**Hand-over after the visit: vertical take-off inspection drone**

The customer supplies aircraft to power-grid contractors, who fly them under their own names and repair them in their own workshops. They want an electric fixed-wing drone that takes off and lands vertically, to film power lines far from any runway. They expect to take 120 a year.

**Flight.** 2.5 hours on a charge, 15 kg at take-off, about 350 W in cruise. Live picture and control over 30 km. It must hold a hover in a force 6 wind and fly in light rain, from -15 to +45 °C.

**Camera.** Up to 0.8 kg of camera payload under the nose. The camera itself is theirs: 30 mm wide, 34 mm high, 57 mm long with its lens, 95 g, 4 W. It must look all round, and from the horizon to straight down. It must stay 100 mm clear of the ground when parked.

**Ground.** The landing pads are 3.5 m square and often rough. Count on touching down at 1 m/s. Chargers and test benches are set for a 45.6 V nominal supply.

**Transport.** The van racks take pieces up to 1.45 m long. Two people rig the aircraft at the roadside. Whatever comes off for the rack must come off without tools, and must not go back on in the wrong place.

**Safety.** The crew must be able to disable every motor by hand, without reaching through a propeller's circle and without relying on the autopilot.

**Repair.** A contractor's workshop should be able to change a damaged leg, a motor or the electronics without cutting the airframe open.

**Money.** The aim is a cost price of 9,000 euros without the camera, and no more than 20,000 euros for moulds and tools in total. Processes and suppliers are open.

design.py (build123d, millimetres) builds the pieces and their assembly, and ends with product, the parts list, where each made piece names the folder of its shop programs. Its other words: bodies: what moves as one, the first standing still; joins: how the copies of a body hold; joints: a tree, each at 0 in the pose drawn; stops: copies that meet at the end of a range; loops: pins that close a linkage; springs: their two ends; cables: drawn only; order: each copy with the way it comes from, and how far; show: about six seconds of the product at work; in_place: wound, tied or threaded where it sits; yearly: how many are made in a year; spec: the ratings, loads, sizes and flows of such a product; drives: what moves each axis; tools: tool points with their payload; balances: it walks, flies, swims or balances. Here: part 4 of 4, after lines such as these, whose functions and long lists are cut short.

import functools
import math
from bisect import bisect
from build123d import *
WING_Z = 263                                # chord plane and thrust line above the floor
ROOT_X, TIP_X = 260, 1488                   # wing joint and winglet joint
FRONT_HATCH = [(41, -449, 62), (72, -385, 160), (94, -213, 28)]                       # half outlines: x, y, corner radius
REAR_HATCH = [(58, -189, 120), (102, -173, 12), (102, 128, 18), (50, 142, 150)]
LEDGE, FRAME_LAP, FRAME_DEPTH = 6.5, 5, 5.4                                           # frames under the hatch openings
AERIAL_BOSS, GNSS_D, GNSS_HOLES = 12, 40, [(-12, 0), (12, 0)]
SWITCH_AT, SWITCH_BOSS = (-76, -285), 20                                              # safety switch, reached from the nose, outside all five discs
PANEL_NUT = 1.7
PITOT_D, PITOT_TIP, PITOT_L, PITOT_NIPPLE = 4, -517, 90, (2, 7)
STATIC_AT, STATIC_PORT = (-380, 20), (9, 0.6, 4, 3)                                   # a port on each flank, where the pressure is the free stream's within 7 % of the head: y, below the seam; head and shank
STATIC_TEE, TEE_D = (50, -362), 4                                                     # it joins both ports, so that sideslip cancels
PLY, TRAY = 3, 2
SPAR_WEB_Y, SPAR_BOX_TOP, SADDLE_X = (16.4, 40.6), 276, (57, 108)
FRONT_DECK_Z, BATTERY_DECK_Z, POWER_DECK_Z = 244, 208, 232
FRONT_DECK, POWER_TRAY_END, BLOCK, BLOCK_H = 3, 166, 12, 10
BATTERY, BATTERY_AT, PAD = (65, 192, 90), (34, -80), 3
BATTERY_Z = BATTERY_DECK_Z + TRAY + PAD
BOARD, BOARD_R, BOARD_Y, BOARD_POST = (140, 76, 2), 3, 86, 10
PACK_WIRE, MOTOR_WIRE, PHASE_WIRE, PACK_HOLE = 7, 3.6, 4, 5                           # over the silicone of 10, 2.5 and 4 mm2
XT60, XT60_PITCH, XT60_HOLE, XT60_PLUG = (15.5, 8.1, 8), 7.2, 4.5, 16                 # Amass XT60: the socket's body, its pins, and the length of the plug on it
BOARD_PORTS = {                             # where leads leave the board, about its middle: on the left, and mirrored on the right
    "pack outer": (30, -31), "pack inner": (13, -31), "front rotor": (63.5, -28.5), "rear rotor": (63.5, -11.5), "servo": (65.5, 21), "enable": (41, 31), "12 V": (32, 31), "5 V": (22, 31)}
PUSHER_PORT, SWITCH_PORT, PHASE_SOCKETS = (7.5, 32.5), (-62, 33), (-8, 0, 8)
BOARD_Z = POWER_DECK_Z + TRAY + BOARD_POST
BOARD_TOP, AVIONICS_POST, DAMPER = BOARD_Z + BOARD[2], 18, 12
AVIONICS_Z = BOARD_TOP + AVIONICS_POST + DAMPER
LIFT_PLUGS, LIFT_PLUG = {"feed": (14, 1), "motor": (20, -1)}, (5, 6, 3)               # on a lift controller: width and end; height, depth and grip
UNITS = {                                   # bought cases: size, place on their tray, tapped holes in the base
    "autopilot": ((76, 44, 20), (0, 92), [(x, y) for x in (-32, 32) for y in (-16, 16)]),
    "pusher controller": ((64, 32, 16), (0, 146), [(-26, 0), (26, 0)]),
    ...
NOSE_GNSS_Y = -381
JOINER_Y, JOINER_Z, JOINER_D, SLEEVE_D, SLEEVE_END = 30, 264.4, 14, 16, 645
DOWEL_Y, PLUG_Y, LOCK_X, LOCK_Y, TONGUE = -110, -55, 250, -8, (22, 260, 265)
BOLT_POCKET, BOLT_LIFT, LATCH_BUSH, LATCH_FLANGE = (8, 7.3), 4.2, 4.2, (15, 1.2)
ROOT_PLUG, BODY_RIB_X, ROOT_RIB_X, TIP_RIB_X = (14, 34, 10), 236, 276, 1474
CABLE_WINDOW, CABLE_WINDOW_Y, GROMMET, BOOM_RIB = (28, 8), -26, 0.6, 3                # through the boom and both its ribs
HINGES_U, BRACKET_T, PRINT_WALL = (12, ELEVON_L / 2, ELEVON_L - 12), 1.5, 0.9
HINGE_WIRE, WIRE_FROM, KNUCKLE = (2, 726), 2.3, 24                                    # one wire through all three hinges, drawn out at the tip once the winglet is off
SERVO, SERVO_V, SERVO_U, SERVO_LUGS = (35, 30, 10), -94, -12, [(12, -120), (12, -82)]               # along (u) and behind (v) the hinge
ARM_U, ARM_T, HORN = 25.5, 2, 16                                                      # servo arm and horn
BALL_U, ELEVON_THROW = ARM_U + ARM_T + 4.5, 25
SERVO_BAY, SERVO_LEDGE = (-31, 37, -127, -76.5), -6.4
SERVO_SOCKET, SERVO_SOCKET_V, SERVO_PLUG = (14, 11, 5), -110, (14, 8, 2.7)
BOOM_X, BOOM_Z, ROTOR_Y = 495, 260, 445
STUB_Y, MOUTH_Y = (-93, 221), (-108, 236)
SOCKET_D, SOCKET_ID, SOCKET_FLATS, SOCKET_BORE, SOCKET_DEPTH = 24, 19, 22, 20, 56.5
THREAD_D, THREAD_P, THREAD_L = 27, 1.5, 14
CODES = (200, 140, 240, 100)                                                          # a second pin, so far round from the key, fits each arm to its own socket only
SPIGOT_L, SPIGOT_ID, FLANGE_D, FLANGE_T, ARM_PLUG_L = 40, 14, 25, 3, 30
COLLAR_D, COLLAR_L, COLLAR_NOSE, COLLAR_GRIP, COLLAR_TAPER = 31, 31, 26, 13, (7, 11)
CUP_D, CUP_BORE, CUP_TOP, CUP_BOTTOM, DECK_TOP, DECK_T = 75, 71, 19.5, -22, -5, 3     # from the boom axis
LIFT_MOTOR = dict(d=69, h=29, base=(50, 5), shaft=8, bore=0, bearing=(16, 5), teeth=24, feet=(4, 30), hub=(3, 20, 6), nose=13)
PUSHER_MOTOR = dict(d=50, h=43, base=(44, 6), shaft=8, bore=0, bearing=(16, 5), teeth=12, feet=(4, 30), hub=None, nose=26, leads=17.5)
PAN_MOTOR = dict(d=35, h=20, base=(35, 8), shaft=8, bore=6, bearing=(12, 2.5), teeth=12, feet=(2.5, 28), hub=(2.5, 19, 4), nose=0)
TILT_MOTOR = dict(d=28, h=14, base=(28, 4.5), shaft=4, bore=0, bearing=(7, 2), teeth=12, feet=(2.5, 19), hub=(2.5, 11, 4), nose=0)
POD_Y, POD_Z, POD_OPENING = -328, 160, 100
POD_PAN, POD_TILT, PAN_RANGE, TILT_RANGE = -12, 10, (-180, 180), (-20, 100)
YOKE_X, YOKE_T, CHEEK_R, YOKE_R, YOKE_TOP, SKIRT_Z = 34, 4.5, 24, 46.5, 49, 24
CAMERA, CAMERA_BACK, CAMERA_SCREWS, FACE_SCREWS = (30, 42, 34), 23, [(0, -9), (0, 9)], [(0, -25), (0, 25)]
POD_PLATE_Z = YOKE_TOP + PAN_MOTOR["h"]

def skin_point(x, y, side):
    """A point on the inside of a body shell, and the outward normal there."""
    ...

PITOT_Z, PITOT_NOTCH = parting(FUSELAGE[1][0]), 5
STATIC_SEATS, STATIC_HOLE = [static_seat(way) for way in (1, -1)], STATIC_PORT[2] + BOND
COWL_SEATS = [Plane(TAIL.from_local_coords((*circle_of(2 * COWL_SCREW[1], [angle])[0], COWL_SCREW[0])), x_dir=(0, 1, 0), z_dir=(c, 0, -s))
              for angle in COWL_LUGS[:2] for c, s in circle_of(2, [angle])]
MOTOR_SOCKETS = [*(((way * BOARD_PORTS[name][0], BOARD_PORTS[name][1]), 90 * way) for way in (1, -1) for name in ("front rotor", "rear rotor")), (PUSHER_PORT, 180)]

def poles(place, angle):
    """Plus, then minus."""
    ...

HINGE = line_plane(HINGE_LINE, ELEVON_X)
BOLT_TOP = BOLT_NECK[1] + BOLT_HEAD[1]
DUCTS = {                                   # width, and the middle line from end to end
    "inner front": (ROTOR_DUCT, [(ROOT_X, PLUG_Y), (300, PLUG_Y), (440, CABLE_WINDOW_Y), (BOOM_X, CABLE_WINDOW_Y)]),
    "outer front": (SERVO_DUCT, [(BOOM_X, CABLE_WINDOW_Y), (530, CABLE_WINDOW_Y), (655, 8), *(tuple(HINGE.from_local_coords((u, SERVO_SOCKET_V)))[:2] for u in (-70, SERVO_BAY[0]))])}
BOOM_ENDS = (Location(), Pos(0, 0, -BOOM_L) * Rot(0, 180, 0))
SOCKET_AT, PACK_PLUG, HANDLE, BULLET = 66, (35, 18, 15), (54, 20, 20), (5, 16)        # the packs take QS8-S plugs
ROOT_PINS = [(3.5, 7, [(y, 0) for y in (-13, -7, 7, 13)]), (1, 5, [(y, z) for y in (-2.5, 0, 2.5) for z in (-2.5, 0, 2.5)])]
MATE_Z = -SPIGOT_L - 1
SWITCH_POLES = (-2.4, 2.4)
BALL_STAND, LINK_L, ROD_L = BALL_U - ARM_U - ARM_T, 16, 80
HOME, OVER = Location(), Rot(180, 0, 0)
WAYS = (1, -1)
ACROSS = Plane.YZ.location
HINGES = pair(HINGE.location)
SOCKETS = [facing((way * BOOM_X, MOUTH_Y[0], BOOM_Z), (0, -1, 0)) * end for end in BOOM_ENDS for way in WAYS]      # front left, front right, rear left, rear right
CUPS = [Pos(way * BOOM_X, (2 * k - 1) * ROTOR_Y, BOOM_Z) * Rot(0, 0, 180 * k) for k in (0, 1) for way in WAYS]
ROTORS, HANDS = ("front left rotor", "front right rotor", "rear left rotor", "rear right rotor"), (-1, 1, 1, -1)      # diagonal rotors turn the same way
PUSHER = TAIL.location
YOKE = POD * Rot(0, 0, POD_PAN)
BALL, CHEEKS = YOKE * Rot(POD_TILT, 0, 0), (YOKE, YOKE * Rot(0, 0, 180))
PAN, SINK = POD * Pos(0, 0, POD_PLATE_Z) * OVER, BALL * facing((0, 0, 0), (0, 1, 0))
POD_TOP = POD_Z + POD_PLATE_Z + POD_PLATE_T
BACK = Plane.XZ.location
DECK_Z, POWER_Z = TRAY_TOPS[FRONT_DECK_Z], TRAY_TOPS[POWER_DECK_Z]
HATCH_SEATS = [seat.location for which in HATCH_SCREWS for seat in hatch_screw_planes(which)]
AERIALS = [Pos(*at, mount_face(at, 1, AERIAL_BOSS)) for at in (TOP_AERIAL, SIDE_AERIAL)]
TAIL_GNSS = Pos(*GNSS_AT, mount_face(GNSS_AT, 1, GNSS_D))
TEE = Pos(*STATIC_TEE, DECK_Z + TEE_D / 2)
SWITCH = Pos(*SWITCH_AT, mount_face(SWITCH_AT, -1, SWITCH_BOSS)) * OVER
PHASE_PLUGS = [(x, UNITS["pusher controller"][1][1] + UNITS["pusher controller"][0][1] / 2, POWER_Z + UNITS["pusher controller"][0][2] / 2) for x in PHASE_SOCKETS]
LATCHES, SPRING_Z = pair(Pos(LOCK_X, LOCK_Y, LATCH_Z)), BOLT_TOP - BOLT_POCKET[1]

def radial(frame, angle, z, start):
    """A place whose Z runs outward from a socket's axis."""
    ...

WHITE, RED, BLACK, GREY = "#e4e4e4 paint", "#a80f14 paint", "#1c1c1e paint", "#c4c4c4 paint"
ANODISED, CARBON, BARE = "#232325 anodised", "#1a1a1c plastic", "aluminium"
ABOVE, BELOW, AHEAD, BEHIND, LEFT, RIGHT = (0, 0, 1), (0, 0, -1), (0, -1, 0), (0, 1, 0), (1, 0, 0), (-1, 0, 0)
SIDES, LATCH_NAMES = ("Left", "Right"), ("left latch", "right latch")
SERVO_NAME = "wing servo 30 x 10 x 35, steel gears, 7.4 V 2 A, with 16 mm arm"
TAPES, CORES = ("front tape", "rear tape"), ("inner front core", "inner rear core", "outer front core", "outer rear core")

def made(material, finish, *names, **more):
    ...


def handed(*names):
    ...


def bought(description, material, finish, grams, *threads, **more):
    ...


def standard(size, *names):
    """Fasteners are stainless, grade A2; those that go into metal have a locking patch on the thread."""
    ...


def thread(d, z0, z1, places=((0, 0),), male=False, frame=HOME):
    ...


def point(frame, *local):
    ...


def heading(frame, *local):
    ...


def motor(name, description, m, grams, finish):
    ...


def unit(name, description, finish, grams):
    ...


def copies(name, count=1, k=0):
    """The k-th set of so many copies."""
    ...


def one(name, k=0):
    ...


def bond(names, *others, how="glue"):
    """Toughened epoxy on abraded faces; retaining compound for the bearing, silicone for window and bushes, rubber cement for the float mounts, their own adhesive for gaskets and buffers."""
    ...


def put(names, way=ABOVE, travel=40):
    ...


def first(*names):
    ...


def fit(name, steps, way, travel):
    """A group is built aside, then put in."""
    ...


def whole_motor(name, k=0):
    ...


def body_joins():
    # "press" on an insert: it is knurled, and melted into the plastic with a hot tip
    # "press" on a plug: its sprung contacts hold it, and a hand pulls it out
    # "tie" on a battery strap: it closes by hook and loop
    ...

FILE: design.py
def wing_joins(k):
    # the inserts are melted in
    own, side = lambda name: one(name, k), lambda name: f"{SIDES[k]} {name}-1"
    skins, boom_ribs, cores = (side("lower skin"), side("upper skin")), [own("Inner boom rib"), own("Outer boom rib")], [side(name) for name in CORES]
    caps, brackets, blocks = copies("Spar cap", 2, k), copies("Hinge bracket", 3, k), copies("Hinge block", 3, k)
    framing = [*map(side, ("root rib", "tip rib", "spar root", "boom tube", "servo frame", "inner tape", "outer tape")), own("Rear spar"), *boom_ribs, *cores]
    return [*bond(*skins), *bond(framing, *skins), *bond(side("boom tube"), *boom_ribs), *bond(side("inner tape"), cores[0]), *bond(side("outer tape"), cores[2]),
            *bond(caps[0], skins[0]), *bond(caps[1], skins[1]), *bond(own("Main spar web"), *caps, *cores[2:]), *bond(own("Rear spar"), *brackets, *blocks, cores[3]),
            *bond(side("spar root"), own("Main spar web"), *caps, boom_ribs[1]), *([bracket, anchor, "glue"] for bracket, anchor in zip(brackets, blocks)),
            *bond(own("Wing sleeve"), side("root rib"), side("spar root"), own("Sleeve plug"), *boom_ribs), *bond(side("root rib"), own("Wing dowel"), own("Root plug")),
            *bond(own("Torsion box"), side("root rib"), own("Box plug"), *cores[:2]), *bond(own("Box plug"), boom_ribs[0]),
            *bond(own("Joiner buffer"), own("Sleeve plug")), *bond(own("Float mount"), side("body rib"), own("Root receptacle")), *bond(side("body rib"), own("Dowel bush")),
            *([grommet, rib, "glue"] for grommet, rib in zip(copies("Rib grommet", 2, k), boom_ribs)), *bond(own("Latch bush"), side("body rib")),
            *bond(side("tip rib"), *copies("Winglet pin", 2, k)), *bond(copies("Winglet insert", 2, k), side("tip rib"), how="press"),
            *bond(own("Servo socket"), side("servo frame")), [own("Servo plug"), own("Servo socket"), "press"], *bond(side("inner elevon"), side("outer elevon"), own("Horn"))]


def arm_names(k):
    end = ("Front", "Rear")[k // 2]
    return f"{SIDES[k % 2]} boom tube-1", one(f"{end} arm", k % 2), one("Anticlockwise propeller" if HANDS[k] > 0 else "Clockwise propeller", k // 2)


def arm_joins(k):
    own, (boom, arm, _) = lambda name: one(name, k), arm_names(k)
    return [*bond([arm, own("Cable bush")], own("Motor cup")), *bond([arm, own("Arm plug")], own("Arm spigot")), *bond(own("Arm receptacle"), boom),
            *bond([own("Key pin"), own("Code pin"), own("Spigot pin")], own("Arm spigot"), how="press"), [own("Cup pin"), own("Motor cup"), "press"], [own("Receptacle pin"), boom, "press"],
            *bond([own("Controller plug"), own("Lift motor plug")], own("Lift controller"), how="press")]


def body_order():
    return [
        first("Lower shell-1"), put([one(name) for name in handed(*TAPES)]), *(put(one("Static port", k), heading(seat.location, *ABOVE)) for k, seat in enumerate(STATIC_SEATS)),
        *fit("keels", [first("Hardpoint-1"), put(copies("Keel", 2), ABOVE, 60), put("Hardpoint-2", BELOW, 60),
                       *(put(copies(name, count, k), way) for k, way in enumerate((LEFT, RIGHT)) for name, count in (("Gear plate", 2), ("Gear screw", 4)))], ABOVE, 120),
        put(copies("Tray block", 12), ABOVE, 120), put(copies("Tray insert", 12)),
        *fit("switch", [first("Switch mount-1"), put("Safety switch-1"), put("Switch nut-1", BELOW)], ABOVE, 120), *fit("pitot", [first("Pitot mount-1"), put("Pitot-1", BEHIND, 80)], ABOVE, 60),
        put(["Front bulkhead-1", "Front spar web-1", "Rear spar web-1", "Rear bulkhead-1", "Tail frame-1"], ABOVE, 120),
        *(step for k, side in enumerate(SIDES) for step in fit(f"{side.lower()} latch rib", [
            first(f"{side} body rib-1"), *(put(one(name, k), BELOW) for name in ("Latch spring", "Latch bolt", "Latch bush"))], ABOVE, 40)),
        put(copies("Sleeve saddle", 4)), put("Centre sleeve-1", LEFT, 540), put(copies("Firewall insert", 4), BEHIND),
        *(put(one(name, k), way) for k, way in enumerate((LEFT, RIGHT)) for name in ("Dowel bush", "Float mount", "Root receptacle")),
        put("Battery tray-1", ABOVE, 130), put(copies("Tray screw", 4, 1)), put(copies("Battery pad", 2), ABOVE, 130),
        *fit("front deck", [first("Front deck-1"), put(["Radio-1", "Gimbal controller-1", "Airspeed sensor-1", "Static tee-1", "GNSS receiver-1"]), put(copies("Front deck screw", 10), BELOW)], ABOVE, 100),
        put(copies("Tray screw", 4)),
        *fit("upper shell", [first("Upper shell-1"), put(["Front hatch frame-1", "Rear hatch frame-1", "GNSS mount-1", "Top aerial mount-1", "Side aerial mount-1"], BELOW, 100),
                             *(put(one("Hatch insert", k), heading(seat, *ABOVE)) for k, seat in enumerate(HATCH_SEATS)),
                             put(["Front hatch gasket-1", "Rear hatch gasket-1"], ABOVE, 100), put(copies("Aerial jack", 2), BELOW, 80), put(copies("Aerial nut", 2)), put(["Top aerial-1", "Side aerial-1"]), put("GNSS receiver-2"),
                             put(copies("GNSS screw", 2), BELOW)], ABOVE, 120),
        *fit("pusher", [first("Firewall-1"), put(whole_motor("Pusher"), BEHIND), put(copies("Pusher screw", 4), AHEAD)], BEHIND, 40), put(copies("Firewall screw", 4), BEHIND, 60),
        put("Tail cowl-1", BEHIND, 80), *(put(one("Cowl screw", k), heading(seat.location, *ABOVE)) for k, seat in enumerate(COWL_SEATS)),
        put("Pusher propeller-1", BEHIND), put("Pusher washer-1", BEHIND), put("Pusher nut-1", BEHIND),
        put(copies("Leg", 4), BELOW), put(copies("Leg screw", 8), BELOW)]


def power_order():
    """All of it goes in, and comes out again, through the rear hatch of the closed body; the tray goes in tail first."""
    tilt, tray = 30, [first("Power tray-1"), put([*copies("Board standoff", 4), "Pusher controller-1"]), put(copies("Power tray screw", 6), BELOW), put(copies("Phase plug", 3), BEHIND)]
    return [{"group": "power tray", "steps": tray},
            {"put": ["@power tray"], "turn": {"at": [0, POWER_TRAY_END, POWER_DECK_Z], "axis": RIGHT, "angle": tilt}, "path": [point(Rot(-tilt, 0, 0), 0, -70, 0), (0, 0, 90)]},
            put(copies("Tray screw", 4, 2)), *fit("power board", [first("Power board-1"), put(copies("Feeder socket", 5))], ABOVE, 90),
            put(copies("Avionics post", 4)), put(copies("Avionics damper", 4)), put(copies("Feeder plug", 5), ABOVE, 12),
            *fit("avionics tray", [first("Avionics tray-1"), put("Autopilot-1"), put(copies("Autopilot screw", 4), BELOW)], ABOVE, 60), put(copies("Avionics damper screw", 4))]


def pod_order():
    look, back, left, right = (heading(BALL, *way) for way in (AHEAD, BEHIND, LEFT, RIGHT))
    return [*fit("pod", [
        first("Pod plate-1"), put(whole_motor("Pan"), BELOW), put(copies("Pan motor screw", 4)), put(["Slip ring stator-1", "Slip ring rotor-1"]), put(copies("Slip ring screw", 2)),
        put(copies("Pod damper", 4)), put("Yoke-1", BELOW), put(copies("Yoke screw", 4), BELOW),
        *fit("ball", [first("Ball shell-1"), put(whole_motor("Tilt"), left), put(copies("Cradle screw", 4), right, 8), put(["Tilt bearing outer ring-1", "Tilt bearing inner ring-1"], right),
                      *fit("face", [first("Ball face-1"), put("Window-1", look)], look, 40), put(copies("Ball screw", 2), back, 70),
                      *fit("camera", [first("Camera sink-1"), put("Camera-1", look), put(copies("Camera screw", 2), back)], back, 70), put(copies("Sink screw", 4), back)], BELOW, 80),
        put(copies("Tilt motor screw", 4), left), put("Tilt stub-1", right), put("Stub bush-1", right), put(copies("Stub screw", 2), right), put("Tilt stop pin-1", right),
        put("Yoke cheek-1", left), put("Yoke cheek-2", right), put("Cheek screw-1", left), put("Cheek screw-2", right)], BELOW, 100), put(copies("Pod damper screw", 4))]


def wing_order(k):
    own, side, name = lambda name: one(name, k), lambda name: f"{SIDES[k]} {name}-1", SIDES[k].lower()
    out, inward, aft = (WAYS[k], 0, 0), (-WAYS[k], 0, 0), heading(HINGES[k], 0, WAYS[k], 0)
    outboard, inboard = heading(HINGES[k], *LEFT), heading(HINGES[k], *RIGHT)
    caps, grommets = copies("Spar cap", 2, k), copies("Rib grommet", 2, k)
    links, nuts = list(zip(copies("Link ball", 2, k), copies("Link socket", 2, k))), copies("Link nut", 2, k)
    boom = [first(side("boom tube")), put(own("Receptacle pin"), LEFT), put(one("Receptacle pin", k + 2), RIGHT), put(own("Arm receptacle"), AHEAD, 70), put(one("Arm receptacle", k + 2), BEHIND, 70),
            put(own("Inner boom rib"), inward), put(own("Outer boom rib"), out), put(grommets[0], inward), put(grommets[1], out),
            put(own("Box plug"), inward), put(own("Torsion box"), inward), put(side("root rib"), inward), put(side("spar root"), out),
            *fit(f"{name} sleeve", [first(own("Sleeve plug")), put(own("Joiner buffer"), inward), put(own("Wing sleeve"), inward)], inward, 400), put([own("Wing dowel"), own("Root plug")], inward)]
    build, slide_on = fit(f"{name} wing", [
        first(side("lower skin")), put(caps[0]), *fit(f"{name} boom", boom, ABOVE, 40), put(side("tip rib")), put([own("Main spar web"), own("Rear spar")]), put(copies("Hinge block", 3, k)),
        *fit(f"{name} servo frame", [first(side("servo frame")), put(own("Servo socket"), inboard)], ABOVE, 40),
        *(step for bay in ("inner", "outer") for step in (*fit(f"{name} {bay} nose", [first(side(f"{bay} front core")), put(side(f"{bay} tape"), AHEAD)], ABOVE, 40), put(side(f"{bay} rear core")))),
        put(caps[1]), put([*copies("Winglet pin", 2, k), *copies("Winglet insert", 2, k)], out), put(side("upper skin")), put(copies("Hinge bracket", 3, k), aft),
        put([own("Servo"), own("Servo arm")], BELOW), put(copies("Servo screw", 2, k), BELOW), {"put": [own("Servo plug")], "path": [[10 * v for v in outboard], (0, 0, -40)]},
        put(side("servo cover"), BELOW), put(copies("Servo cover screw", 4, k), BELOW),
        *fit(f"{name} elevon", [first(side("inner elevon")), put(own("Horn"), BELOW), put(side("outer elevon"), outboard)], aft, 80), put(own("Hinge wire"), outboard, HINGE_WIRE[1] + 10),
        *fit(f"{name} link", [first(own("Pushrod")), *(put(names, way) for n, way in enumerate(([-v for v in aft], aft)) for names in (nuts[n], list(links[n])))], outboard, 20),
        put(side("winglet"), out), put(copies("Winglet screw", 2, k), out)], out, 400)
    return [build, {**slide_on, "aside": {own("Latch bolt"): [0, 0, BOLT_LIFT]}}]


def arm_order(k):
    own, (_, arm, blades) = lambda name: one(name, k), arm_names(k)
    out, inward, across = heading(SOCKETS[k], *ABOVE), heading(SOCKETS[k], *BELOW), lambda angle: heading(radial(SOCKETS[k], angle, 0, 0), *ABOVE)
    return fit(f"arm {k + 1}", [
        first(own("Motor cup")), put(own("Cable bush"), inward), put(arm, inward), *fit(f"collar {k + 1}", [first(own("Arm collar")), put(own("Collar ring"), out, 16)], inward, 40),
        *fit(f"spigot {k + 1}", [first(own("Arm spigot")), put(own("Key pin"), across(0)), put(own("Code pin"), across(CODES[k])), put(own("Arm plug"), inward)], inward, 60),
        put([own("Cup pin"), own("Spigot pin")], BELOW), put(whole_motor("Lift", k)), put(copies("Lift motor screw", 4, k), BELOW),
        *fit(f"lid {k + 1}", [first(own("Cup lid")), put(own("Lift controller")), put(copies("Controller screw", 2, k), BELOW),
                              put(own("Controller plug"), inward, 10), put(own("Lift motor plug"), out, 10)], BELOW, 30), put(copies("Lid screw", 3, k), BELOW),
        put(one("Propeller plate", 2 * k)), put(own("Rotor cap")), put(blades), put(one("Propeller plate", 2 * k + 1)), put(copies("Propeller screw", 4, k))], out, 70)


def hatch_order(end, y, angle, lift):
    """Hooked in with its back raised, then swung down about the ledge."""
    return {"put": [f"{end} hatch-1"], "turn": {"at": point(HOME, *skin_point(0, y, 1)[0]), "axis": LEFT, "angle": angle}, "path": [(0, 7, lift), (0, 0, 80)]}


def hinge(name, on, frame, at, axis, **more):
    return {"name": name, "type": "hinge", "on": on, "moves": name, "at": point(frame, *at), "axis": heading(frame, *axis), **more}


def control_joints(k):
    side, frame, way = SIDES[k].lower(), HINGES[k], WAYS[k]
    return [hinge(f"{side} servo", "airframe", frame, (ARM_U - 5, way * SERVO_V, 0), LEFT, range=[-ELEVON_THROW, ELEVON_THROW]),
            hinge(f"{side} pushrod", f"{side} servo", frame, (BALL_U, way * SERVO_V, -HORN), LEFT, range=[-ELEVON_THROW - 2, ELEVON_THROW + 2]),
            hinge(f"{side} elevon", "airframe", frame, (HINGES_U[1], 0, 0), LEFT, range=[-ELEVON_THROW - 2, ELEVON_THROW + 2])]


def cable(d, colour, points, frame=HOME, body="airframe"):
    """Through points (x, y, z), or (x, y, z, body) where it passes to another body."""
    spots = [Vector(point(frame, *p[:3])) for p in points]
    tangent = lambda k: sum(((spots[j + 1] - spots[j]).normalized() for j in (k - 1, k) if 0 <= j < len(spots) - 1), Vector()).normalized()
    return {"d": d, "finish": f"{colour} rubber", "through": [[p[3] if len(p) > 3 else body, list(spots[k]), [round(v, 3) for v in tangent(k)]] for k, p in enumerate(points)]}


def from_board(x, y):
    return [(x, BOARD_Y + y, BOARD_Z + BOARD[2] + z) for z in (0, 4)]


def port(name):
    return from_board(*BOARD_PORTS[name])


def socket_x(name, count, k):
    return UNITS[name][0][0] * ((k + 1) / (count + 1) - 0.5)


PILOT_Y = [UNITS["autopilot"][1][1] + way * (UNITS["autopilot"][0][1] / 2 - 3) for way in (-1, 1)]
PILOT_Z = AVIONICS_Z + TRAY + UNITS["autopilot"][0][2] / 2


def under_tray(x):
    """Out of a front socket of the autopilot, and back beneath its tray; the loop leaves the dampers free."""
    return [(x, PILOT_Y[0], PILOT_Z), (x, 68, PILOT_Z), (x + 2, 62, 281), (x + 5, 64, 273), (x + 9, 71, 269)]


def from_plug(k, way=1):
    """Plus and minus, where they leave the k-th motor plug toward the nose (way 1) or the tail."""
    return [[(x, BOARD_Y + y - way * dy, BOARD_TOP + XT60[2] + XT60_PLUG + z) for dy, z in ((0, 0), (1, 5))] for x, y in poles(*MOTOR_SOCKETS[k])]


def rotor_feeders(side, way):
    """Plus and minus of each lift rotor: over the spar box to the root receptacle, and from the root plug through the core's groove into the boom.
    All four arms are wired alike, so the two wires of each pair change places in the right wing."""
    starts = [start for k in (0, 1) for start in from_plug(k)[::-1]]
    rises = [[(62, 46, 282)], [(64, 54, 283), (66, 44, 284)], [(65, 64, 283), (69, 52, 285)], [(67, 73, 282), (73, 63, 282), (74, 50, 281)]]
    front, rear = MOUTH_Y[0] + SOCKET_DEPTH, MOUTH_Y[1] - SOCKET_DEPTH
    turns = [[(475.4, -34.3, 263.4), (484.6, -35.2, 262.7), (490.2, -39.6, 261.2), (492.4, -46.8, 259.5), (491.8, front, 259)],
             [(476, -30.6, 263), (487, -31, 262.5), (495.8, -37, 260.5), (498.2, -47, 259.2), (498.2, front, 259)],
             [(476, -21.4, 263), (486, -21, 262.3), (494.8, -15, 259.5), (496.9, 0, 255.3), (496.9, JOINER_Y, 253.2), (497.5, 80, 256), (498.2, 150, 259), (498.2, rear, 259)],
             [(476, -17.7, 263.2), (484, -16.8, 262.4), (490.7, -11.6, 260), (493, 2, 255.2), (493.1, JOINER_Y, 253.2), (492.5, 80, 256), (491.8, 150, 259), (491.8, rear, 259)]]
    for k, (start, rise, turn, (dy, _)) in enumerate(zip(starts, rises, turns, ROOT_PINS[0][2])):
        colour, y = ("black", "red")[::way][k % 2], PLUG_Y + dy
        yield side(MOTOR_WIRE, colour, [*start, *rise, (63 + 5 * k, 32 + k, 281), (84 + 4 * k, 4 + 3 * k, 279), (130, y + 26, 271), (195, y + 1, 266), *at_root(-1, y)])
        yield side(MOTOR_WIRE, colour, [*at_root(1, y), (300, PLUG_Y + 0.8 * dy, 264), (440, turn[0][1] - 1, 263), *turn])


def at_root(way, y, dz=0):
    """Into the back of the root receptacle (way -1), or out of the plug."""
    return [(ROOT_X + way * (ROOT_PLUG[0] + d), y, JOINER_Z + dz) for d in (8, 0)[::-way]]

def side_cables(way):
    """The leads that each side has; the thin ones pass the spar box through its side windows."""
    side = lambda d, colour, points: cable(d, colour, [(way * x, y, z) for x, y, z in points])
    through_spar = lambda x, z: [(x, SPAR_WEB_Y[1] + 7, z), (x, SPAR_WEB_Y[0] - 4, z)]
    along_groove = lambda dy, dz: [*at_root(1, PLUG_Y + 2 * dy, dz), (300, PLUG_Y + 2 * dy, 264 + dz), (440, CABLE_WINDOW_Y - 1 + dy, WING_Z + dz), (478, CABLE_WINDOW_Y + dy, WING_Z + dz)]
    by_servo = lambda u, v: point(HINGE.location, u, v, 0)
    bends = [Vector(*p) for p in DUCTS["outer front"][1][1:4]]
    along_duct = [tuple(a + (b - a) * part)[:2] for a, b in zip(bends, bends[1:]) for part in (0.1, 0.9)]
    plug_y, plug_z = BATTERY_AT[1] + SOCKET_AT + 12, BATTERY_Z + BATTERY[2] + 1.5 + PACK_PLUG[2] / 2
    pack = lambda dx, name: [(BATTERY_AT[0] + dx, plug_y, plug_z), (BATTERY_AT[0] + dx, 12, plug_z - 1), ((BATTERY_AT[0] + dx + BOARD_PORTS[name][0]) / 2, 43, 295), (BOARD_PORTS[name][0], 54, 266), port(name)[0]]
    outer, middle = socket_x("autopilot", 6, 5), socket_x("autopilot", 6, 4)
    along_packs = lambda x, z: [(x + 4, -60, z), (x + 4, -150, z + 10), (x, -185, z + 24)]
    to_switch = lambda z, pole: [*through_spar(80, z), (83, -150, z), (81, -200, z - 1), (77, -262, z - 1), (76, -281 + pole, z - 7), (-SWITCH_AT[0], *point(SWITCH, 0, -pole, -18)[1:])]
    if way > 0:
        payload = lambda dy, dz: [(66, -215, 257 + dz), (54, -270, 255 + dz), (38, -294 + dy, 252 + dz), (18, -297 + dy, 251.5)]
        enable = [[*port("enable"), (40, 121, 259), (35, 131, 264), (27, 142, 260), (25, 146, POWER_Z + 16)]]
    else:
        payload = lambda dy, dz: [(50, -198 + dy, 258 + dz), (socket_x("radio", 4, 3 - (dy > 0)) + 3, -209, 257), (socket_x("radio", 4, 3 - (dy > 0)), -223, 257)]
        enable = [[*port("enable"), (44, 122, 259), (56, 128, 263), (74, 124, 263), (85, 104, 250), (84, 70, 238), *to_switch(235, SWITCH_POLES[0])],
                  [*from_board(-SWITCH_PORT[0], SWITCH_PORT[1]), (65, 119, 258), (74, 116, 259), (81, 102, 248), (81, 70, 233), *to_switch(230, SWITCH_POLES[1])]]
    return [
        side(PACK_WIRE, "red" if way > 0 else "black", pack(8, "pack outer")), side(PACK_WIRE, "black" if way > 0 else "red", pack(-8, "pack inner")), *rotor_feeders(side, way),
        side(2.5, "orange", [*port("servo"), (68, 106, 260), (78, 102, 264), (90, 86, 253), (90, 64, 239), *through_spar(89, 235), (118, -16, 250), (172, -48, 259), *at_root(-1, PLUG_Y, -1.5)]),
        side(2.5, "white", [*under_tray(outer), (42, 80, 269), (56, 87, 269), (76, 88, 267), (89, 76, 255), (90, 60, 245), *through_spar(89, 241), (116, -16, 254), (172, -48, 262.5),
                            *at_root(-1, PLUG_Y, 1.5)]),
        side(2, "white", [*along_groove(-1.3, -1.4), (490, -28, 262.6), (494.5, -36, 265), (BOOM_X, -45, 264.6), (BOOM_X, MOUTH_Y[0] + SOCKET_DEPTH, 264.5)]),
        side(2, "white", [*along_groove(1.3, -1.4), (490, -24.5, 261), (499, -17, 260), (500.5, 2, 256.5), (500.3, JOINER_Y, 254.5), (499.5, 70, 259), (BOOM_X, 140, 264.4), (BOOM_X, MOUTH_Y[1] - SOCKET_DEPTH, 264.5)]),
        side(2.5, "orange", [*along_groove(0, 1.5), (510, CABLE_WINDOW_Y, 264.5), *((x, y, 264) for x, y in along_duct),
                             *(by_servo(u, SERVO_SOCKET_V) for u in (-68, SERVO_BAY[0] - SERVO_SOCKET[0]))]),
        side(1.3, "orange", [by_servo(u, v) for u, v in ((-25, SERVO_SOCKET_V), (-23.4, -109.3), (-19.5, -105), (-18.5, -96), (-13.5, -91.5), (SERVO_U, -91))]),
        *(side(2, "green", lead) for lead in enable),
        side(2.5, "blue", [*port("5 V"), (22, 120, 262), (24, 129, 274), (outer, 128, 285), (outer, 118, PILOT_Z), (outer, PILOT_Y[1], PILOT_Z)]),
        side(2.5, "yellow", [*port("12 V"), (34, 114, 259), (43, 105, 262), (58, 98, 260), (73, 96, 256), (77, 82, 243), (75, 62, 233), *through_spar(72, 230), *along_packs(72, 230), *payload(-3, 0)]),
        side(2, "white", [*under_tray(middle), (38, 83, 266), (56, 90, 265), (73, 89, 262), (79, 76, 251), (75, 58, 240), *through_spar(71, 237), *along_packs(71, 235), *payload(3, 3)])]


def lift_leads(k):
    """From the arm's plug to the controller's, and from the motor's plug up through two of the deck's vents."""
    end, face, level = ROTOR_Y - abs(MOUTH_Y[k // 2]) - MATE_Z - ARM_PLUG_L, UNITS["lift controller"][0][1] / 2 + LIFT_PLUG[2], CUP_BOTTOM + 1 + LIFT_PLUG[0] / 2
    near = [(7.5, -face, level), (14, -22.2, -16.5), (20, -19, -9.5), (20.7, -17.7, -2)]
    far = [(2.5, -face, level), (7, -24.5, -18), (13, -26.3, -14), (17, -22, -8.3), (17.7, -20.7, -2)]
    return [*(cable(MOTOR_WIRE, colour, [(3.2 * way, end, -1), (2.4 * way, 75, -2), (1.9 * way, 42, -4.8), (1.9 * way, 31, -9.5), (3.5 * way, face, level)], CUPS[k]) for way, colour in ((1, "red"), (-1, "black"))),
            cable(2, "white", [(0, end, 4.5), (0, 75, 2), (0, 42, -1.4), (0, 35, -3.2), (0, 28, -8), (0, face, level + 1.5)], CUPS[k]),
            *(cable(d, "black", [(way * x, y, z) for x, y, z in path], CUPS[k]) for d, way, path in ((PHASE_WIRE, 1, near), (PHASE_WIRE, 1, far), (PHASE_WIRE, -1, near), (2, -1, far)))]


def static_hose(way):
    """From a port, round the edge of the deck."""
    loop = [(61.5, -369, 237), (63, -357, 235), (72, -351, 238), (77, -356, 245), (72, -361, 249), (63, STATIC_TEE[1], DECK_Z + TEE_D / 2)]
    return [point(STATIC_SEATS[way < 0].location, 0, 0, -STATIC_PORT[3] - PITOT_NIPPLE[1]), *((way * x, y, z) for x, y, z in loop)]


def harness():
    inner, middle, reach = socket_x("autopilot", 6, 3), socket_x("autopilot", 6, 4), PITOT_NIPPLE[1]
    forward = lambda way: [(way * x, y, z) for x, y, z in [*under_tray(inner), (34, 86, 263), (56, 93, 261), (71, 91, 258), (75, 78, 248), (70, 60, 240), (66, 45, 240), (69, 14, 239), (73, -60, 242), (73, -150, 250),
                                                           (72, -200, 264)]]
    into_yoke = lambda way: [(0, 0, 60), (0, 0, 49), (way * 2, 0.5, 44.5), (way * 8, 1, 42.6), (way * 24, 7, 42), (way * 36, 8, 40), (way * 41.5, 8, 32), (way * 42.3, 4, 14), (way * 43.4, 0, 4.5), (way * 40, 0, 0)]
    return [
        *side_cables(1), *side_cables(-1), *(lead for k in range(4) for lead in lift_leads(k)),
        *(cable(MOTOR_WIRE, colour, [*start, *((start[0][0], y, z) for y, z in ((125, 282), (134, 282), (142, 274), (144, 262), (144, POWER_Z + 16)))]) for colour, start in zip(("red", "black"), from_plug(4, -1))),
        *(cable(PHASE_WIRE, "black", [(x, y + BULLET[1] / 2, z), (x + 1, 180, z + 1 + dz / 4), (22, 216, 254 + dz), *((PUSHER_MOTOR["leads"], v, WING_Z + dz) for v in (258, 274, 290.9))])
          for (x, y, z), dz in zip(PHASE_PLUGS, (4.1, 0, -4.1))),
        cable(2, "white", [(middle, PILOT_Y[1], PILOT_Z), (middle, 124, PILOT_Z - 1), (18, 141, 276), (18, 146, 260), (18, 146, POWER_Z + 16)]),
        cable(3, "black", [(-inner, PILOT_Y[1], PILOT_Z), (-inner, 122, PILOT_Z), (-9, 150, 284), (-4, 180, 280), (0, 204, 282), (0, 217, 293), point(TAIL_GNSS, 0, 0, 0)]),
        cable(2, "white", [*forward(1), (62, -270, 262), (49, -304, 253), (48, -318, 252)]),
        cable(3, "black", [*forward(-1), (-60, -290, 258), (-48, -355, 254), (-34, -377, 253), (-GNSS_D / 2 - 1, NOSE_GNSS_Y, 253)]),
        cable(3, "clear", [(0, PITOT_TIP + PITOT_L, PITOT_Z), (2, -421, PITOT_Z + 1), (14, -409, 250), (34, -387, 255), (43, -362, 255), (46.2, -346, 252), (46.2, -338, 252)]),
        cable(3, "clear", [*static_hose(1), point(TEE, reach, 0, 0)]),
        cable(3, "clear", [*static_hose(-1), (-48, -360, 249.5), (-28, -354, 251), (0, -352, 251), (22, -357, 251), point(TEE, -2 * reach, 0, 1), point(TEE, -reach, 0, 0)]),
        cable(3, "clear", [point(TEE, 0, reach, 0), point(TEE, 0, reach + 2, 0), (49.8, -343, 252), (49.8, -338, 252)]),
        cable(2, "brown", [point(AERIALS[0], 0, 0, -10), (1, 158, 291), (16, 152, 279), (66, 136, 266), (82, 100, 246), (81, 60, 232), (80, 46, 230), (80, 12, 230), (82, -150, 240), (70, -190, 264),
                           (36, -199, 260), (23.5, -211, 257), (22.8, -223, 257)]),
        cable(2, "brown", [point(AERIALS[1], 0, 0, -10), (80.5, 158, 272), (83, 144, 261), (86, 112, 252), (84, 70, 239), (80, 46, 236), (80, 12, 236), (83, -60, 242), (86, -150, 250),
                           (84, -200, 270), (78, -240, 274), (66, -272, 271), (48, -286, 265), (30, -286, 259), (23.5, -280, 257.3), (22.8, -273, 257)]),
        cable(2, "black", [(6, -305, 251.5), (6.5, -313, 254), (4, -320, 256.5), (2, -325, 254), (1, POD_Y, POD_TOP + 16)]),
        cable(2, "black", [(-7.6, -273, 257), (-7, -296, 261), (-4, -320, 263), (-2, -329, 256), (-2, POD_Y - 1, POD_TOP + 16)]),
        cable(2, "black", [(-6, -305, 251.5), (-10, -314, 252), (-26, -324, 253), (-35, POD_Y, 245), (-33, POD_Y, 231), (-25, POD_Y, 225.5), (-17.5, POD_Y, 225)]),
        *(cable(1.2, "black", [(x, y + dy, z) for x, y, z in [*into_yoke(1), (YOKE_X, 0, 0)]], YOKE, "pan") for dy in (-0.7, 0.7)),
        cable(1.5, "black", [*into_yoke(-1), (-26, 0, 0, "tilt"), (-CAMERA[0] / 2, 0, 0, "tilt")], YOKE, "pan")]


product = {
    "name": "Fixed-wing VTOL inspection drone", "yearly": 120, "balances": True,
    "pieces": {
        **made("PC", WHITE, "Lower shell", "Upper shell", *handed("lower skin", "upper skin")),
        **made("PA12", WHITE, "Front hatch", "Rear hatch", "Tail cowl", "GNSS mount", *handed("inner elevon", "outer elevon", "servo cover")),
        **made("PA12", "white plastic", "Front hatch frame", "Rear hatch frame", "Pitot mount", "Switch mount", "Tail frame", "Tray block", "Sleeve plug", "Box plug", "Hinge block", "Latch bush",
               *handed("body rib", "root rib", "spar root", "tip rib", "servo frame")),
        **made("foam", "#cfd8dc plastic", *handed(*CORES)), **made("stainless steel 304", "stainless steel", "Hinge wire", "Latch spring"), **made("stainless steel 303", "stainless steel", "Wing dowel", "Latch bolt"),
        **made("PA12", RED, *handed("winglet")), **made("PA12", BLACK, "Top aerial mount", "Side aerial mount"), **made("PA12", GREY, "Yoke", "Yoke cheek", "Ball shell", "Ball face"),
        **made("plywood", "plywood", "Front bulkhead", "Front spar web", "Rear spar web", "Rear bulkhead", "Keel", "Sleeve saddle", "Main spar web", "Rear spar"),
        **made("phenolic laminate", "#2a2622 plastic", "Firewall", "Front deck", "Battery tray", "Power tray", "Avionics tray"), **made("rubber EPDM", "black rubber", "Battery pad"),
        **made("aluminium 7075-T6", BARE, "Hinge bracket"), **made("aluminium 7075-T6", ANODISED, "Leg", "Inner boom rib", "Outer boom rib"), **made("aluminium 6061-T6", BARE, "Tilt stub"),
        **made("aluminium 6061-T6", "#c4c4c4 anodised", "Camera sink"),
        **made("aluminium 6061-T6", BARE, "Horn", threads=thread(2, 0, ARM_T, [(0, -HORN)])),
        **made("aluminium 6061-T6", ANODISED, "Hardpoint", "Gear plate", "Arm spigot", "Motor cup", "Cup lid", "Rotor cap", "Propeller plate", "Pod plate"),
        **made("aluminium 6061-T6", ANODISED, *handed("boom tube"), threads=[screwed for end in BOOM_ENDS for screwed in thread(THREAD_D, 0, -THREAD_L, male=True, frame=end)]),
        **made("aluminium 6061-T6", ANODISED, "Arm collar", threads=thread(THREAD_D, -COLLAR_GRIP, -1)), **made("FR4", "green plastic", "Power board"),
        **standard("ISO7380 M2.5x5", "Slip ring screw"), **standard("ISO7380 M2.5x6", "Cradle screw", "Camera screw"), **standard("ISO7380 M2.5x8", "Pan motor screw", "Yoke screw", "Tilt motor screw"),
        **standard("ISO7380 M3x6", "Power tray screw", "Avionics damper screw", "Autopilot screw", "Controller screw"),
        **standard("ISO7380 M3x8", "Tray screw", "Firewall screw", "Front deck screw", "GNSS screw", "Lid screw", "Pod damper screw"), **standard("ISO7380 M3x20", "Propeller screw"),
        "Hatch screw": {"bought": "ISO7380 M3x8", "material": "stainless steel 304", "finish": WHITE},
        "Thumb screw": bought("knurled thumb screw M3 x 8, head 10 x 4 on a neck 6 x 2.5, with locking patch", "stainless steel 304", "stainless steel", 3.5, thread(3, 0, -8, male=True)),
        **standard("ISO7380 M4x8", "Pusher screw", "Lift motor screw"), **standard("ISO7380 M4x10", "Gear screw"), **standard("ISO7380 M4x12", "Winglet screw"), **standard("ISO7380 M5x16", "Leg screw"),
        **standard("TAPPING 2.2x6.5", "Stub screw", "Servo screw", "Servo cover screw", "Cheek screw", "Ball screw", "Sink screw", "Cowl screw"),
        **standard("INSERT M3x6", "Hatch insert", "Firewall insert", "Tray insert"), **standard("INSERT M4x8", "Winglet insert"),
        **standard("ROD M3x80", "Pushrod"), **standard("ISO4035 M3", "Link nut"),
        **standard("ISO2338 3x4", "Receptacle pin", "Spigot pin", "Cup pin"), **standard("ISO2338 3x5", "Code pin"), **standard("ISO2338 3x6", "Key pin"), **standard("ISO2338 3x12", "Tilt stop pin"), **standard("ISO2338 3x20", "Winglet pin"),
        **standard("NYLON M3", "Sealing washer"), **standard("ORING 22x1.5", "Collar ring"), **standard("ISO7089 M8", "Pusher washer"), **standard("ISO7040 M8", "Pusher nut"), **standard("BEARING 6800", "Tilt bearing inner ring", "Tilt bearing outer ring"),
        "Board standoff": bought("hexagon standoff M3 x 10, female-female, 5.5 across flats, brass", "brass", "brass", 1.76, thread(3, 0, BOARD_POST / 2), thread(3, BOARD_POST, BOARD_POST / 2)),
        "Avionics post": bought("hexagon standoff M3 x 18, male-female, 5.5 across flats, brass", "brass", "brass", 3.9, thread(3, 0, -6, male=True), thread(3, AVIONICS_POST, AVIONICS_POST - 8)),
        "Feeder socket": bought("XT60 socket for boards, keyed, 60 A", "brass", "#e0b400 plastic", 3.5), "Feeder plug": bought("XT60 plug with sheath, keyed, 60 A", "PA6", "#e0b400 plastic", 4),
        "Controller plug": bought("keyed latching plug, 2 x 40 A and 3 signal contacts", "PA6", "black plastic", 2), "Lift motor plug": bought("keyed latching plug, 3 x 40 A and 3 signal contacts", "PA6", "black plastic", 2.5),
        "Static port": bought("flush static port 9 with 2 mm hose nipple", "aluminium", WHITE, 0.3), "Static tee": bought("hose tee 2 mm", "PA6", "white plastic", 0.1),
        **{name: bought("silicone vibration mount 10 x 12 M3, stud and tapped hole", "steel", "black rubber", 2.5, thread(3, 0, -4, male=True), thread(3, DAMPER, DAMPER - 6)) for name in ("Avionics damper", "Pod damper")},
        "Centre sleeve": bought("carbon fibre tube 16 x 14, 520 long", "carbon fibre", CARBON, 38), "Wing sleeve": bought("carbon fibre tube 16 x 14, 385 long", "carbon fibre", CARBON, 28),
        "Wing joiner": bought("pultruded carbon fibre rod 13.9, 1269.2 long", "carbon fibre", CARBON, 298), "Spar cap": bought("pultruded carbon fibre strip 10 x 1, 988 long", "carbon fibre", CARBON, 15),
        "Front arm": bought("carbon fibre tube 22 x 20, 295 long, cross-drilled", "carbon fibre", CARBON, 30), "Rear arm": bought("carbon fibre tube 22 x 20, 167 long, cross-drilled", "carbon fibre", CARBON, 17),
        "Torsion box": bought("braided carbon fibre box tube 50 x 18 x 0.8, fibres at 45 deg, 205 long", "carbon fibre", CARBON, 33),
        **{name: bought(f"glass fibre tape 25 x 0.25, {length} long", "glass fibre", "#dfe6d8 plastic", grams) for bay, length, grams in (("front", 385, 4), ("rear", 85, 1), ("inner", 215, 2.5), ("outer", 1012, 10)) for name in handed(f"{bay} tape")},
        "Rib grommet": bought("silicone grommet for a 28 x 8 slot", "silicone", "black rubber", 0.2), "Cable bush": bought("silicone cable bush 12 x 10 x 3", "silicone", "black rubber", 0.1),
        "Float mount": bought("soft rubber float mount of the blind-mate receptacle", "rubber", "black rubber", 1.5), "Dowel bush": bought("wrapped composite bush 8 x 10 x 12", "steel", "steel", 2.5),
        "Screw keeper": bought("nylon retaining washer for M3, 7 x 1", "PA6", "white plastic", 0.04), "Phase plug": bought("bullet plug 5 mm, 60 A", "brass", "brass", 2),
        "Servo socket": bought("three-pin servo socket, keyed, 3 A", "PA6", "black plastic", 0.8), "Servo plug": bought("three-pin servo plug, keyed, 3 A", "PA6", "black plastic", 0.4),
        "Stub bush": bought("silicone cable bush 6 x 5 x 12", "silicone", "black rubber", 0.1), "Joiner buffer": bought("self-adhesive soft rubber bumper 12 x 3", "rubber", "black rubber", 0.4),
        **{f"{end} hatch gasket": bought("self-adhesive soft silicone foam strip 4 x 4", "foam", "black rubber", 5) for end in ("Front", "Rear")},
        **motor("Lift", "brushless outrunner motor 6215, 180 rpm/V, 60 V, 1500 W, with Hall sensor", LIFT_MOTOR, (185, 125, 4), ANODISED),
        **motor("Pusher", "brushless outrunner motor 4125, 250 rpm/V, 60 V, 1500 W", PUSHER_MOTOR, (195, 140, 4), ANODISED),
        **motor("Pan", "hollow-shaft gimbal motor 2808 with magnetic encoder, 12 V 6 W", PAN_MOTOR, (36, 20, 1), ANODISED),
        **motor("Tilt", "gimbal motor 2205 with magnetic encoder, 12 V 4 W", TILT_MOTOR, (18, 11, 0.4), ANODISED),
        "Clockwise propeller": bought("carbon propeller 490 x 165, clockwise", "carbon fibre", "#2c2c2e plastic", 52),
        "Anticlockwise propeller": bought("carbon propeller 490 x 165, anticlockwise", "carbon fibre", "#2c2c2e plastic", 52),
        "Pusher propeller": bought("carbon pusher propeller 16 x 10 inch", "carbon fibre", CARBON, 48),
        "Servo": bought(SERVO_NAME, "aluminium", ANODISED, 27), "Servo arm": bought(SERVO_NAME, "aluminium", BARE, 2, thread(2, 0, ARM_T, [(HORN, 0)])),
        "Link ball": bought("ball link M3 with 4.8 ball on an M2 stud", "steel", "steel", 0.7, thread(2, 0, -ARM_T - 1, male=True)),
        "Link socket": bought("ball link M3 with 4.8 ball on an M2 stud", "PA6", "black plastic", 0.4, thread(3, LINK_L, 6, frame=ACROSS)),
        "Battery": bought("lithium polymer pack 6S 22.8 V 22000 mAh 25 C with protection board, thermistor, handle and QS8 socket", "PVC", "#2b3a55 plastic", 2450),
        "Battery plug": bought("QS8-S anti-spark plug, 180 A, 300 A peak", "PA6", "black plastic", 20), "Battery strap": bought("hook-and-loop webbing strap 20 x 400", "fabric", "black fabric", 8),
        **{name: bought(f"blind-mate {kind}, {ways}", "PA6", "black plastic", grams) for place, ways, grams in (("Root", "4 x 60 A and 9 signal contacts", 12), ("Arm", "2 x 60 A and 3 signal contacts, keyed", 7))
           for kind in ("plug", "receptacle") for name in [f"{place} {kind}"]},
        **unit("autopilot", "flight controller with two inertial units and barometer, 5 V 3 W", "#b4471e paint", 80), **unit("radio", "30 km video and data link with 4G modem, 12 V 10 W", BARE, 125),
        **unit("pusher controller", "brushless motor controller 60 V 60 A, opto-isolated", BARE, 65), **unit("lift controller", "brushless motor controller 60 V 40 A, 60 A peak, opto-isolated, with propeller parking", BARE, 32),
        **unit("gimbal controller", "two-axis gimbal controller 12 V 2 A", ANODISED, 14), **unit("airspeed sensor", "differential pressure sensor 5 V 0.1 W", ANODISED, 6),
        "GNSS receiver": bought("GNSS receiver with compass, 5 V 0.5 W", "PC", BLACK, 28, thread(3, 0, 6, GNSS_HOLES)),
        "Safety switch": bought("sealed toggle switch, two poles, on-off, with locking lever, 30 V 3 A", "PA6", "black plastic", 5, thread(6, 5, -2.5, male=True)),
        "Switch nut": bought("panel nut M6 x 0.75", "brass", "steel", 0.3, thread(6, 0, PANEL_NUT)),
        "Aerial jack": bought("SMA bulkhead jack", "brass", "brass", 4, thread(6.35, PANEL_NUT + 6, -2.5, male=True)),
        "Aerial nut": bought("SMA panel nut 1/4-36", "brass", "brass", 0.3, thread(6.35, 0, PANEL_NUT)),
        "Top aerial": bought("1.4 GHz rod aerial, SMA", "TPU", BLACK, 18, thread(6.35, 0, 7)), "Side aerial": bought("4G stub aerial, SMA", "TPU", BLACK, 6, thread(6.35, 0, 7)),
        "Pitot": bought("pitot probe 4 x 90 with 2 mm hose nipple", "aluminium", ANODISED, 3), "Window": bought("coated glass window 30 x 1.5", "glass", "clear", 2.7),
        "Camera": bought("14x zoom camera module 12 MP with inertial sensor, 12 V 4 W", "aluminium", ANODISED, 95, thread(2.5, -CAMERA_BACK, 5 - CAMERA_BACK, CAMERA_SCREWS, frame=BACK)),
        "Slip ring stator": bought("capsule slip ring 12.5, 18 ways, 2 A", "PC", "black plastic", 6), "Slip ring rotor": bought("capsule slip ring 12.5, 18 ways, 2 A", "PC", "black plastic", 2)},
    "bodies": {
        "airframe": ["Lower shell-1"],
        **{name: [one("Lift rotor", k), one("Rotor cap", k), arm_names(k)[2], *copies("Propeller plate", 2, k), *copies("Propeller screw", 4, k)] for k, name in enumerate(ROTORS)},
        "pusher": ["Pusher rotor-1", "Pusher propeller-1", "Pusher washer-1", "Pusher nut-1"],
        **{f"{side.lower()} {name}": members for k, side in enumerate(SIDES) for name, members in (
            ("latch", [one("Latch bolt", k)]), ("servo", [one("Servo arm", k), one("Link ball", 2 * k)]), ("pushrod", [one("Pushrod", k), *copies("Link socket", 2, k), *copies("Link nut", 2, k)]),
            ("elevon", [f"{side} inner elevon-1", f"{side} outer elevon-1", one("Horn", k), one("Link ball", 2 * k + 1)]))},
        "pan": ["Pan rotor-1", "Slip ring rotor-1", "Yoke-1", *copies("Yoke screw", 4), *copies("Yoke cheek", 2), *copies("Cheek screw", 2), *whole_motor("Tilt")[:3], *copies("Tilt motor screw", 4),
                "Tilt stub-1", "Stub bush-1", *copies("Stub screw", 2), "Tilt bearing inner ring-1"],
        "tilt": ["Tilt rotor-1", *copies("Cradle screw", 4), "Tilt bearing outer ring-1", "Ball shell-1", "Tilt stop pin-1", "Ball face-1", *copies("Ball screw", 2), "Window-1", "Camera-1",
                 "Camera sink-1", *copies("Camera screw", 2), *copies("Sink screw", 4)]},
    "joins": [*body_joins(), *wing_joins(0), *wing_joins(1), *(join for k in range(4) for join in arm_joins(k))],
    "joints": [*(hinge(name, "airframe", cup, (0, 0, 8), ABOVE) for name, cup in zip(ROTORS, CUPS)), hinge("pusher", "airframe", PUSHER, (0, 0, 20), ABOVE),
               *control_joints(0), *control_joints(1), hinge("pan", "airframe", PAN, (0, 0, 8), BELOW, range=[limit - POD_PAN for limit in PAN_RANGE]),
               hinge("tilt", "pan", YOKE, (0, 0, 0), LEFT, range=[limit - POD_TILT for limit in TILT_RANGE]),
               *({"name": name, "type": "slide", "on": "airframe", "moves": name, "at": point(latch, 0, 0, 0), "axis": ABOVE, "range": [0, BOLT_LIFT]} for name, latch in zip(LATCH_NAMES, LATCHES))],
    "stops": [{"joint": name, "at": at, "between": [one("Latch bolt", k), stop]} for k, name in enumerate(LATCH_NAMES) for at, stop in ((0, one("Latch bush", k)), (BOLT_LIFT, f"{SIDES[k]} body rib-1"))],
    "springs": [{"copy": one("Latch spring", k), "from": [name, point(latch, 0, 0, SPRING_Z)], "to": ["airframe", point(latch, 0, 0, BOLT_TOP + BOLT_LIFT)]}
                for k, (name, latch) in enumerate(zip(LATCH_NAMES, LATCHES))],
    "loops": [{"between": [f"{side.lower()} pushrod", f"{side.lower()} elevon"], "at": point(frame, BALL_U, 0, -HORN), "axis": heading(frame, *LEFT)} for side, frame in zip(SIDES, HINGES)],
    # all motors drive directly; the servos' gears are inside their cases
    "drives": [*({"joint": name, "by": [one("Lift stator", k), one("Lift rotor", k)], "rated": 1.4, "peak": 1.8, "speed": 39600} for k, name in enumerate(ROTORS)),
               {"joint": "pusher", "by": ["Pusher stator-1", "Pusher rotor-1"], "rated": 0.8, "peak": 1.5, "speed": 48000},
               *({"joint": f"{side.lower()} servo", "by": [one("Servo", k), one("Servo arm", k)], "rated": 0.5, "peak": 0.95, "speed": 400} for k, side in enumerate(SIDES)),
               {"joint": "pan", "by": ["Pan stator-1", "Pan rotor-1"], "rated": 0.05, "peak": 0.08, "speed": 90},
               {"joint": "tilt", "by": ["Tilt stator-1", "Tilt rotor-1"], "rated": 0.02, "peak": 0.035, "speed": 90}],
    "tools": [{"on": "Pod plate-1", "at": [0, POD_Y, POD_Z + POD_PLATE_Z], "payload_kg": 0.8}],
    # Supply: two 6S packs in series, 45.6 V (52.2 V full, 42 V tired); 50 A in hover, 8 A in cruise, and 175 A with all five motors at their peak of 35 A.
    # Each motor has a 60 A fuse and each of six converters one of 2 A: each wing's servo, the radio, the pod and both inputs of the autopilot have a supply of their own.
    # The safety switch under the nose cuts the 5 V of the five controllers' opto-couplers, whatever the autopilot does; it is off while packs and hatches are handled.
    # That 5 V comes twice, through two plugs, leads and poles; a branch that is shorted draws 70 mA, and the other four keep running. The anti-spark plugs isolate the aircraft.
    #   45.6 V   packs -> 10 mm2 -> power board -> fuse -> XT60 -> two 2.5 mm2 wires -> root plug -> arm plug -> lift controller (40 A, 60 A peak) -> plug -> three phases and Hall lead -> lift motor, four times
    #   45.6 V   power board -> fuse -> XT60 -> two 2.5 mm2 wires -> pusher controller (60 A) -> three bullet plugs -> pusher motor
    #   5 V enable  each 5 V converter -> 0.2 A resettable fuse -> its pole of the safety switch -> diode -> 68 ohm for each branch -> pusher controller; in the servo leads -> root plugs -> arm plugs -> lift controllers
    #   12 V 5 A    two converters on the board: one -> radio; one -> gimbal controller -> pan motor, and through the slip ring -> tilt motor, encoders and camera
    #   7.4 V 5 A   two converters on the board, each -> one root plug -> socket in the servo bay -> elevon servo, in one lead with its signal
    #   5 V 5 A     two converters on the board -> autopilot -> GNSS receivers with compasses, airspeed sensor
    #   signals     shunt and voltage divider -> autopilot; autopilot -> five controllers, servos, radio, gimbal controller and the pod's converter; radio -> two aerials
    "cables": harness(),
    # the cables are laid before the upper shell and the upper skins are bonded on, and have no step here
    # in the field both wings go on until their latches click, before any arm, and front arms before rear ones; it is taken down the other way round, and a helper steadies it while one wing is off
    "order": [*body_order(), *power_order(), *pod_order(), put("Wing joiner-1", LEFT, 920), *wing_order(0), *wing_order(1), *(step for k in range(4) for step in arm_order(k)),
              put(copies("Battery", 2), ABOVE, 130), {"put": copies("Battery strap", 4), "in_place": "tied"}, put(copies("Battery plug", 2), BEHIND, 14),
              put(copies("Screw keeper", len(HATCH_SEATS))), hatch_order("Front", FRONT_HATCH[0][1] + LEDGE, 6, 7), hatch_order("Rear", REAR_HATCH[0][1] + LEDGE + 4, 4, 0),
              *(put(name, heading(seat, *ABOVE)) for seat, *names in zip(HATCH_SEATS, copies("Sealing washer", 10), [*copies("Hatch screw", 5), *copies("Thumb screw", 5)]) for name in names)],
    "show": [{"move": {**{name: 1080 * hand for name, hand in zip(ROTORS, HANDS)}, "tilt": 80}, "seconds": 1.5, "steady": True},
             {"move": {**{name: 1800 * hand for name, hand in zip(ROTORS, HANDS)}, "pusher": 720, "left servo": 20, "right servo": -20, "tilt": -10}, "seconds": 1.5, "steady": True},
             {"move": {"pusher": 1800, "left servo": -20, "right servo": -20, "pan": 100, "tilt": 25}, "seconds": 1.5, "steady": True},
             {"move": {"pusher": 2880, "left servo": 20, "right servo": 20, "pan": -100, "tilt": 45}, "seconds": 1.5, "steady": True},
             {"move": {"pusher": 3600, "left servo": 0, "right servo": 0, "pan": 0, "tilt": 0}, "seconds": 1, "steady": True}],
    "spec": {"size": [3000, None, None], "grams": 15000, "volts": 45.6, "watts": 350, "run_hours": 2.5},
}
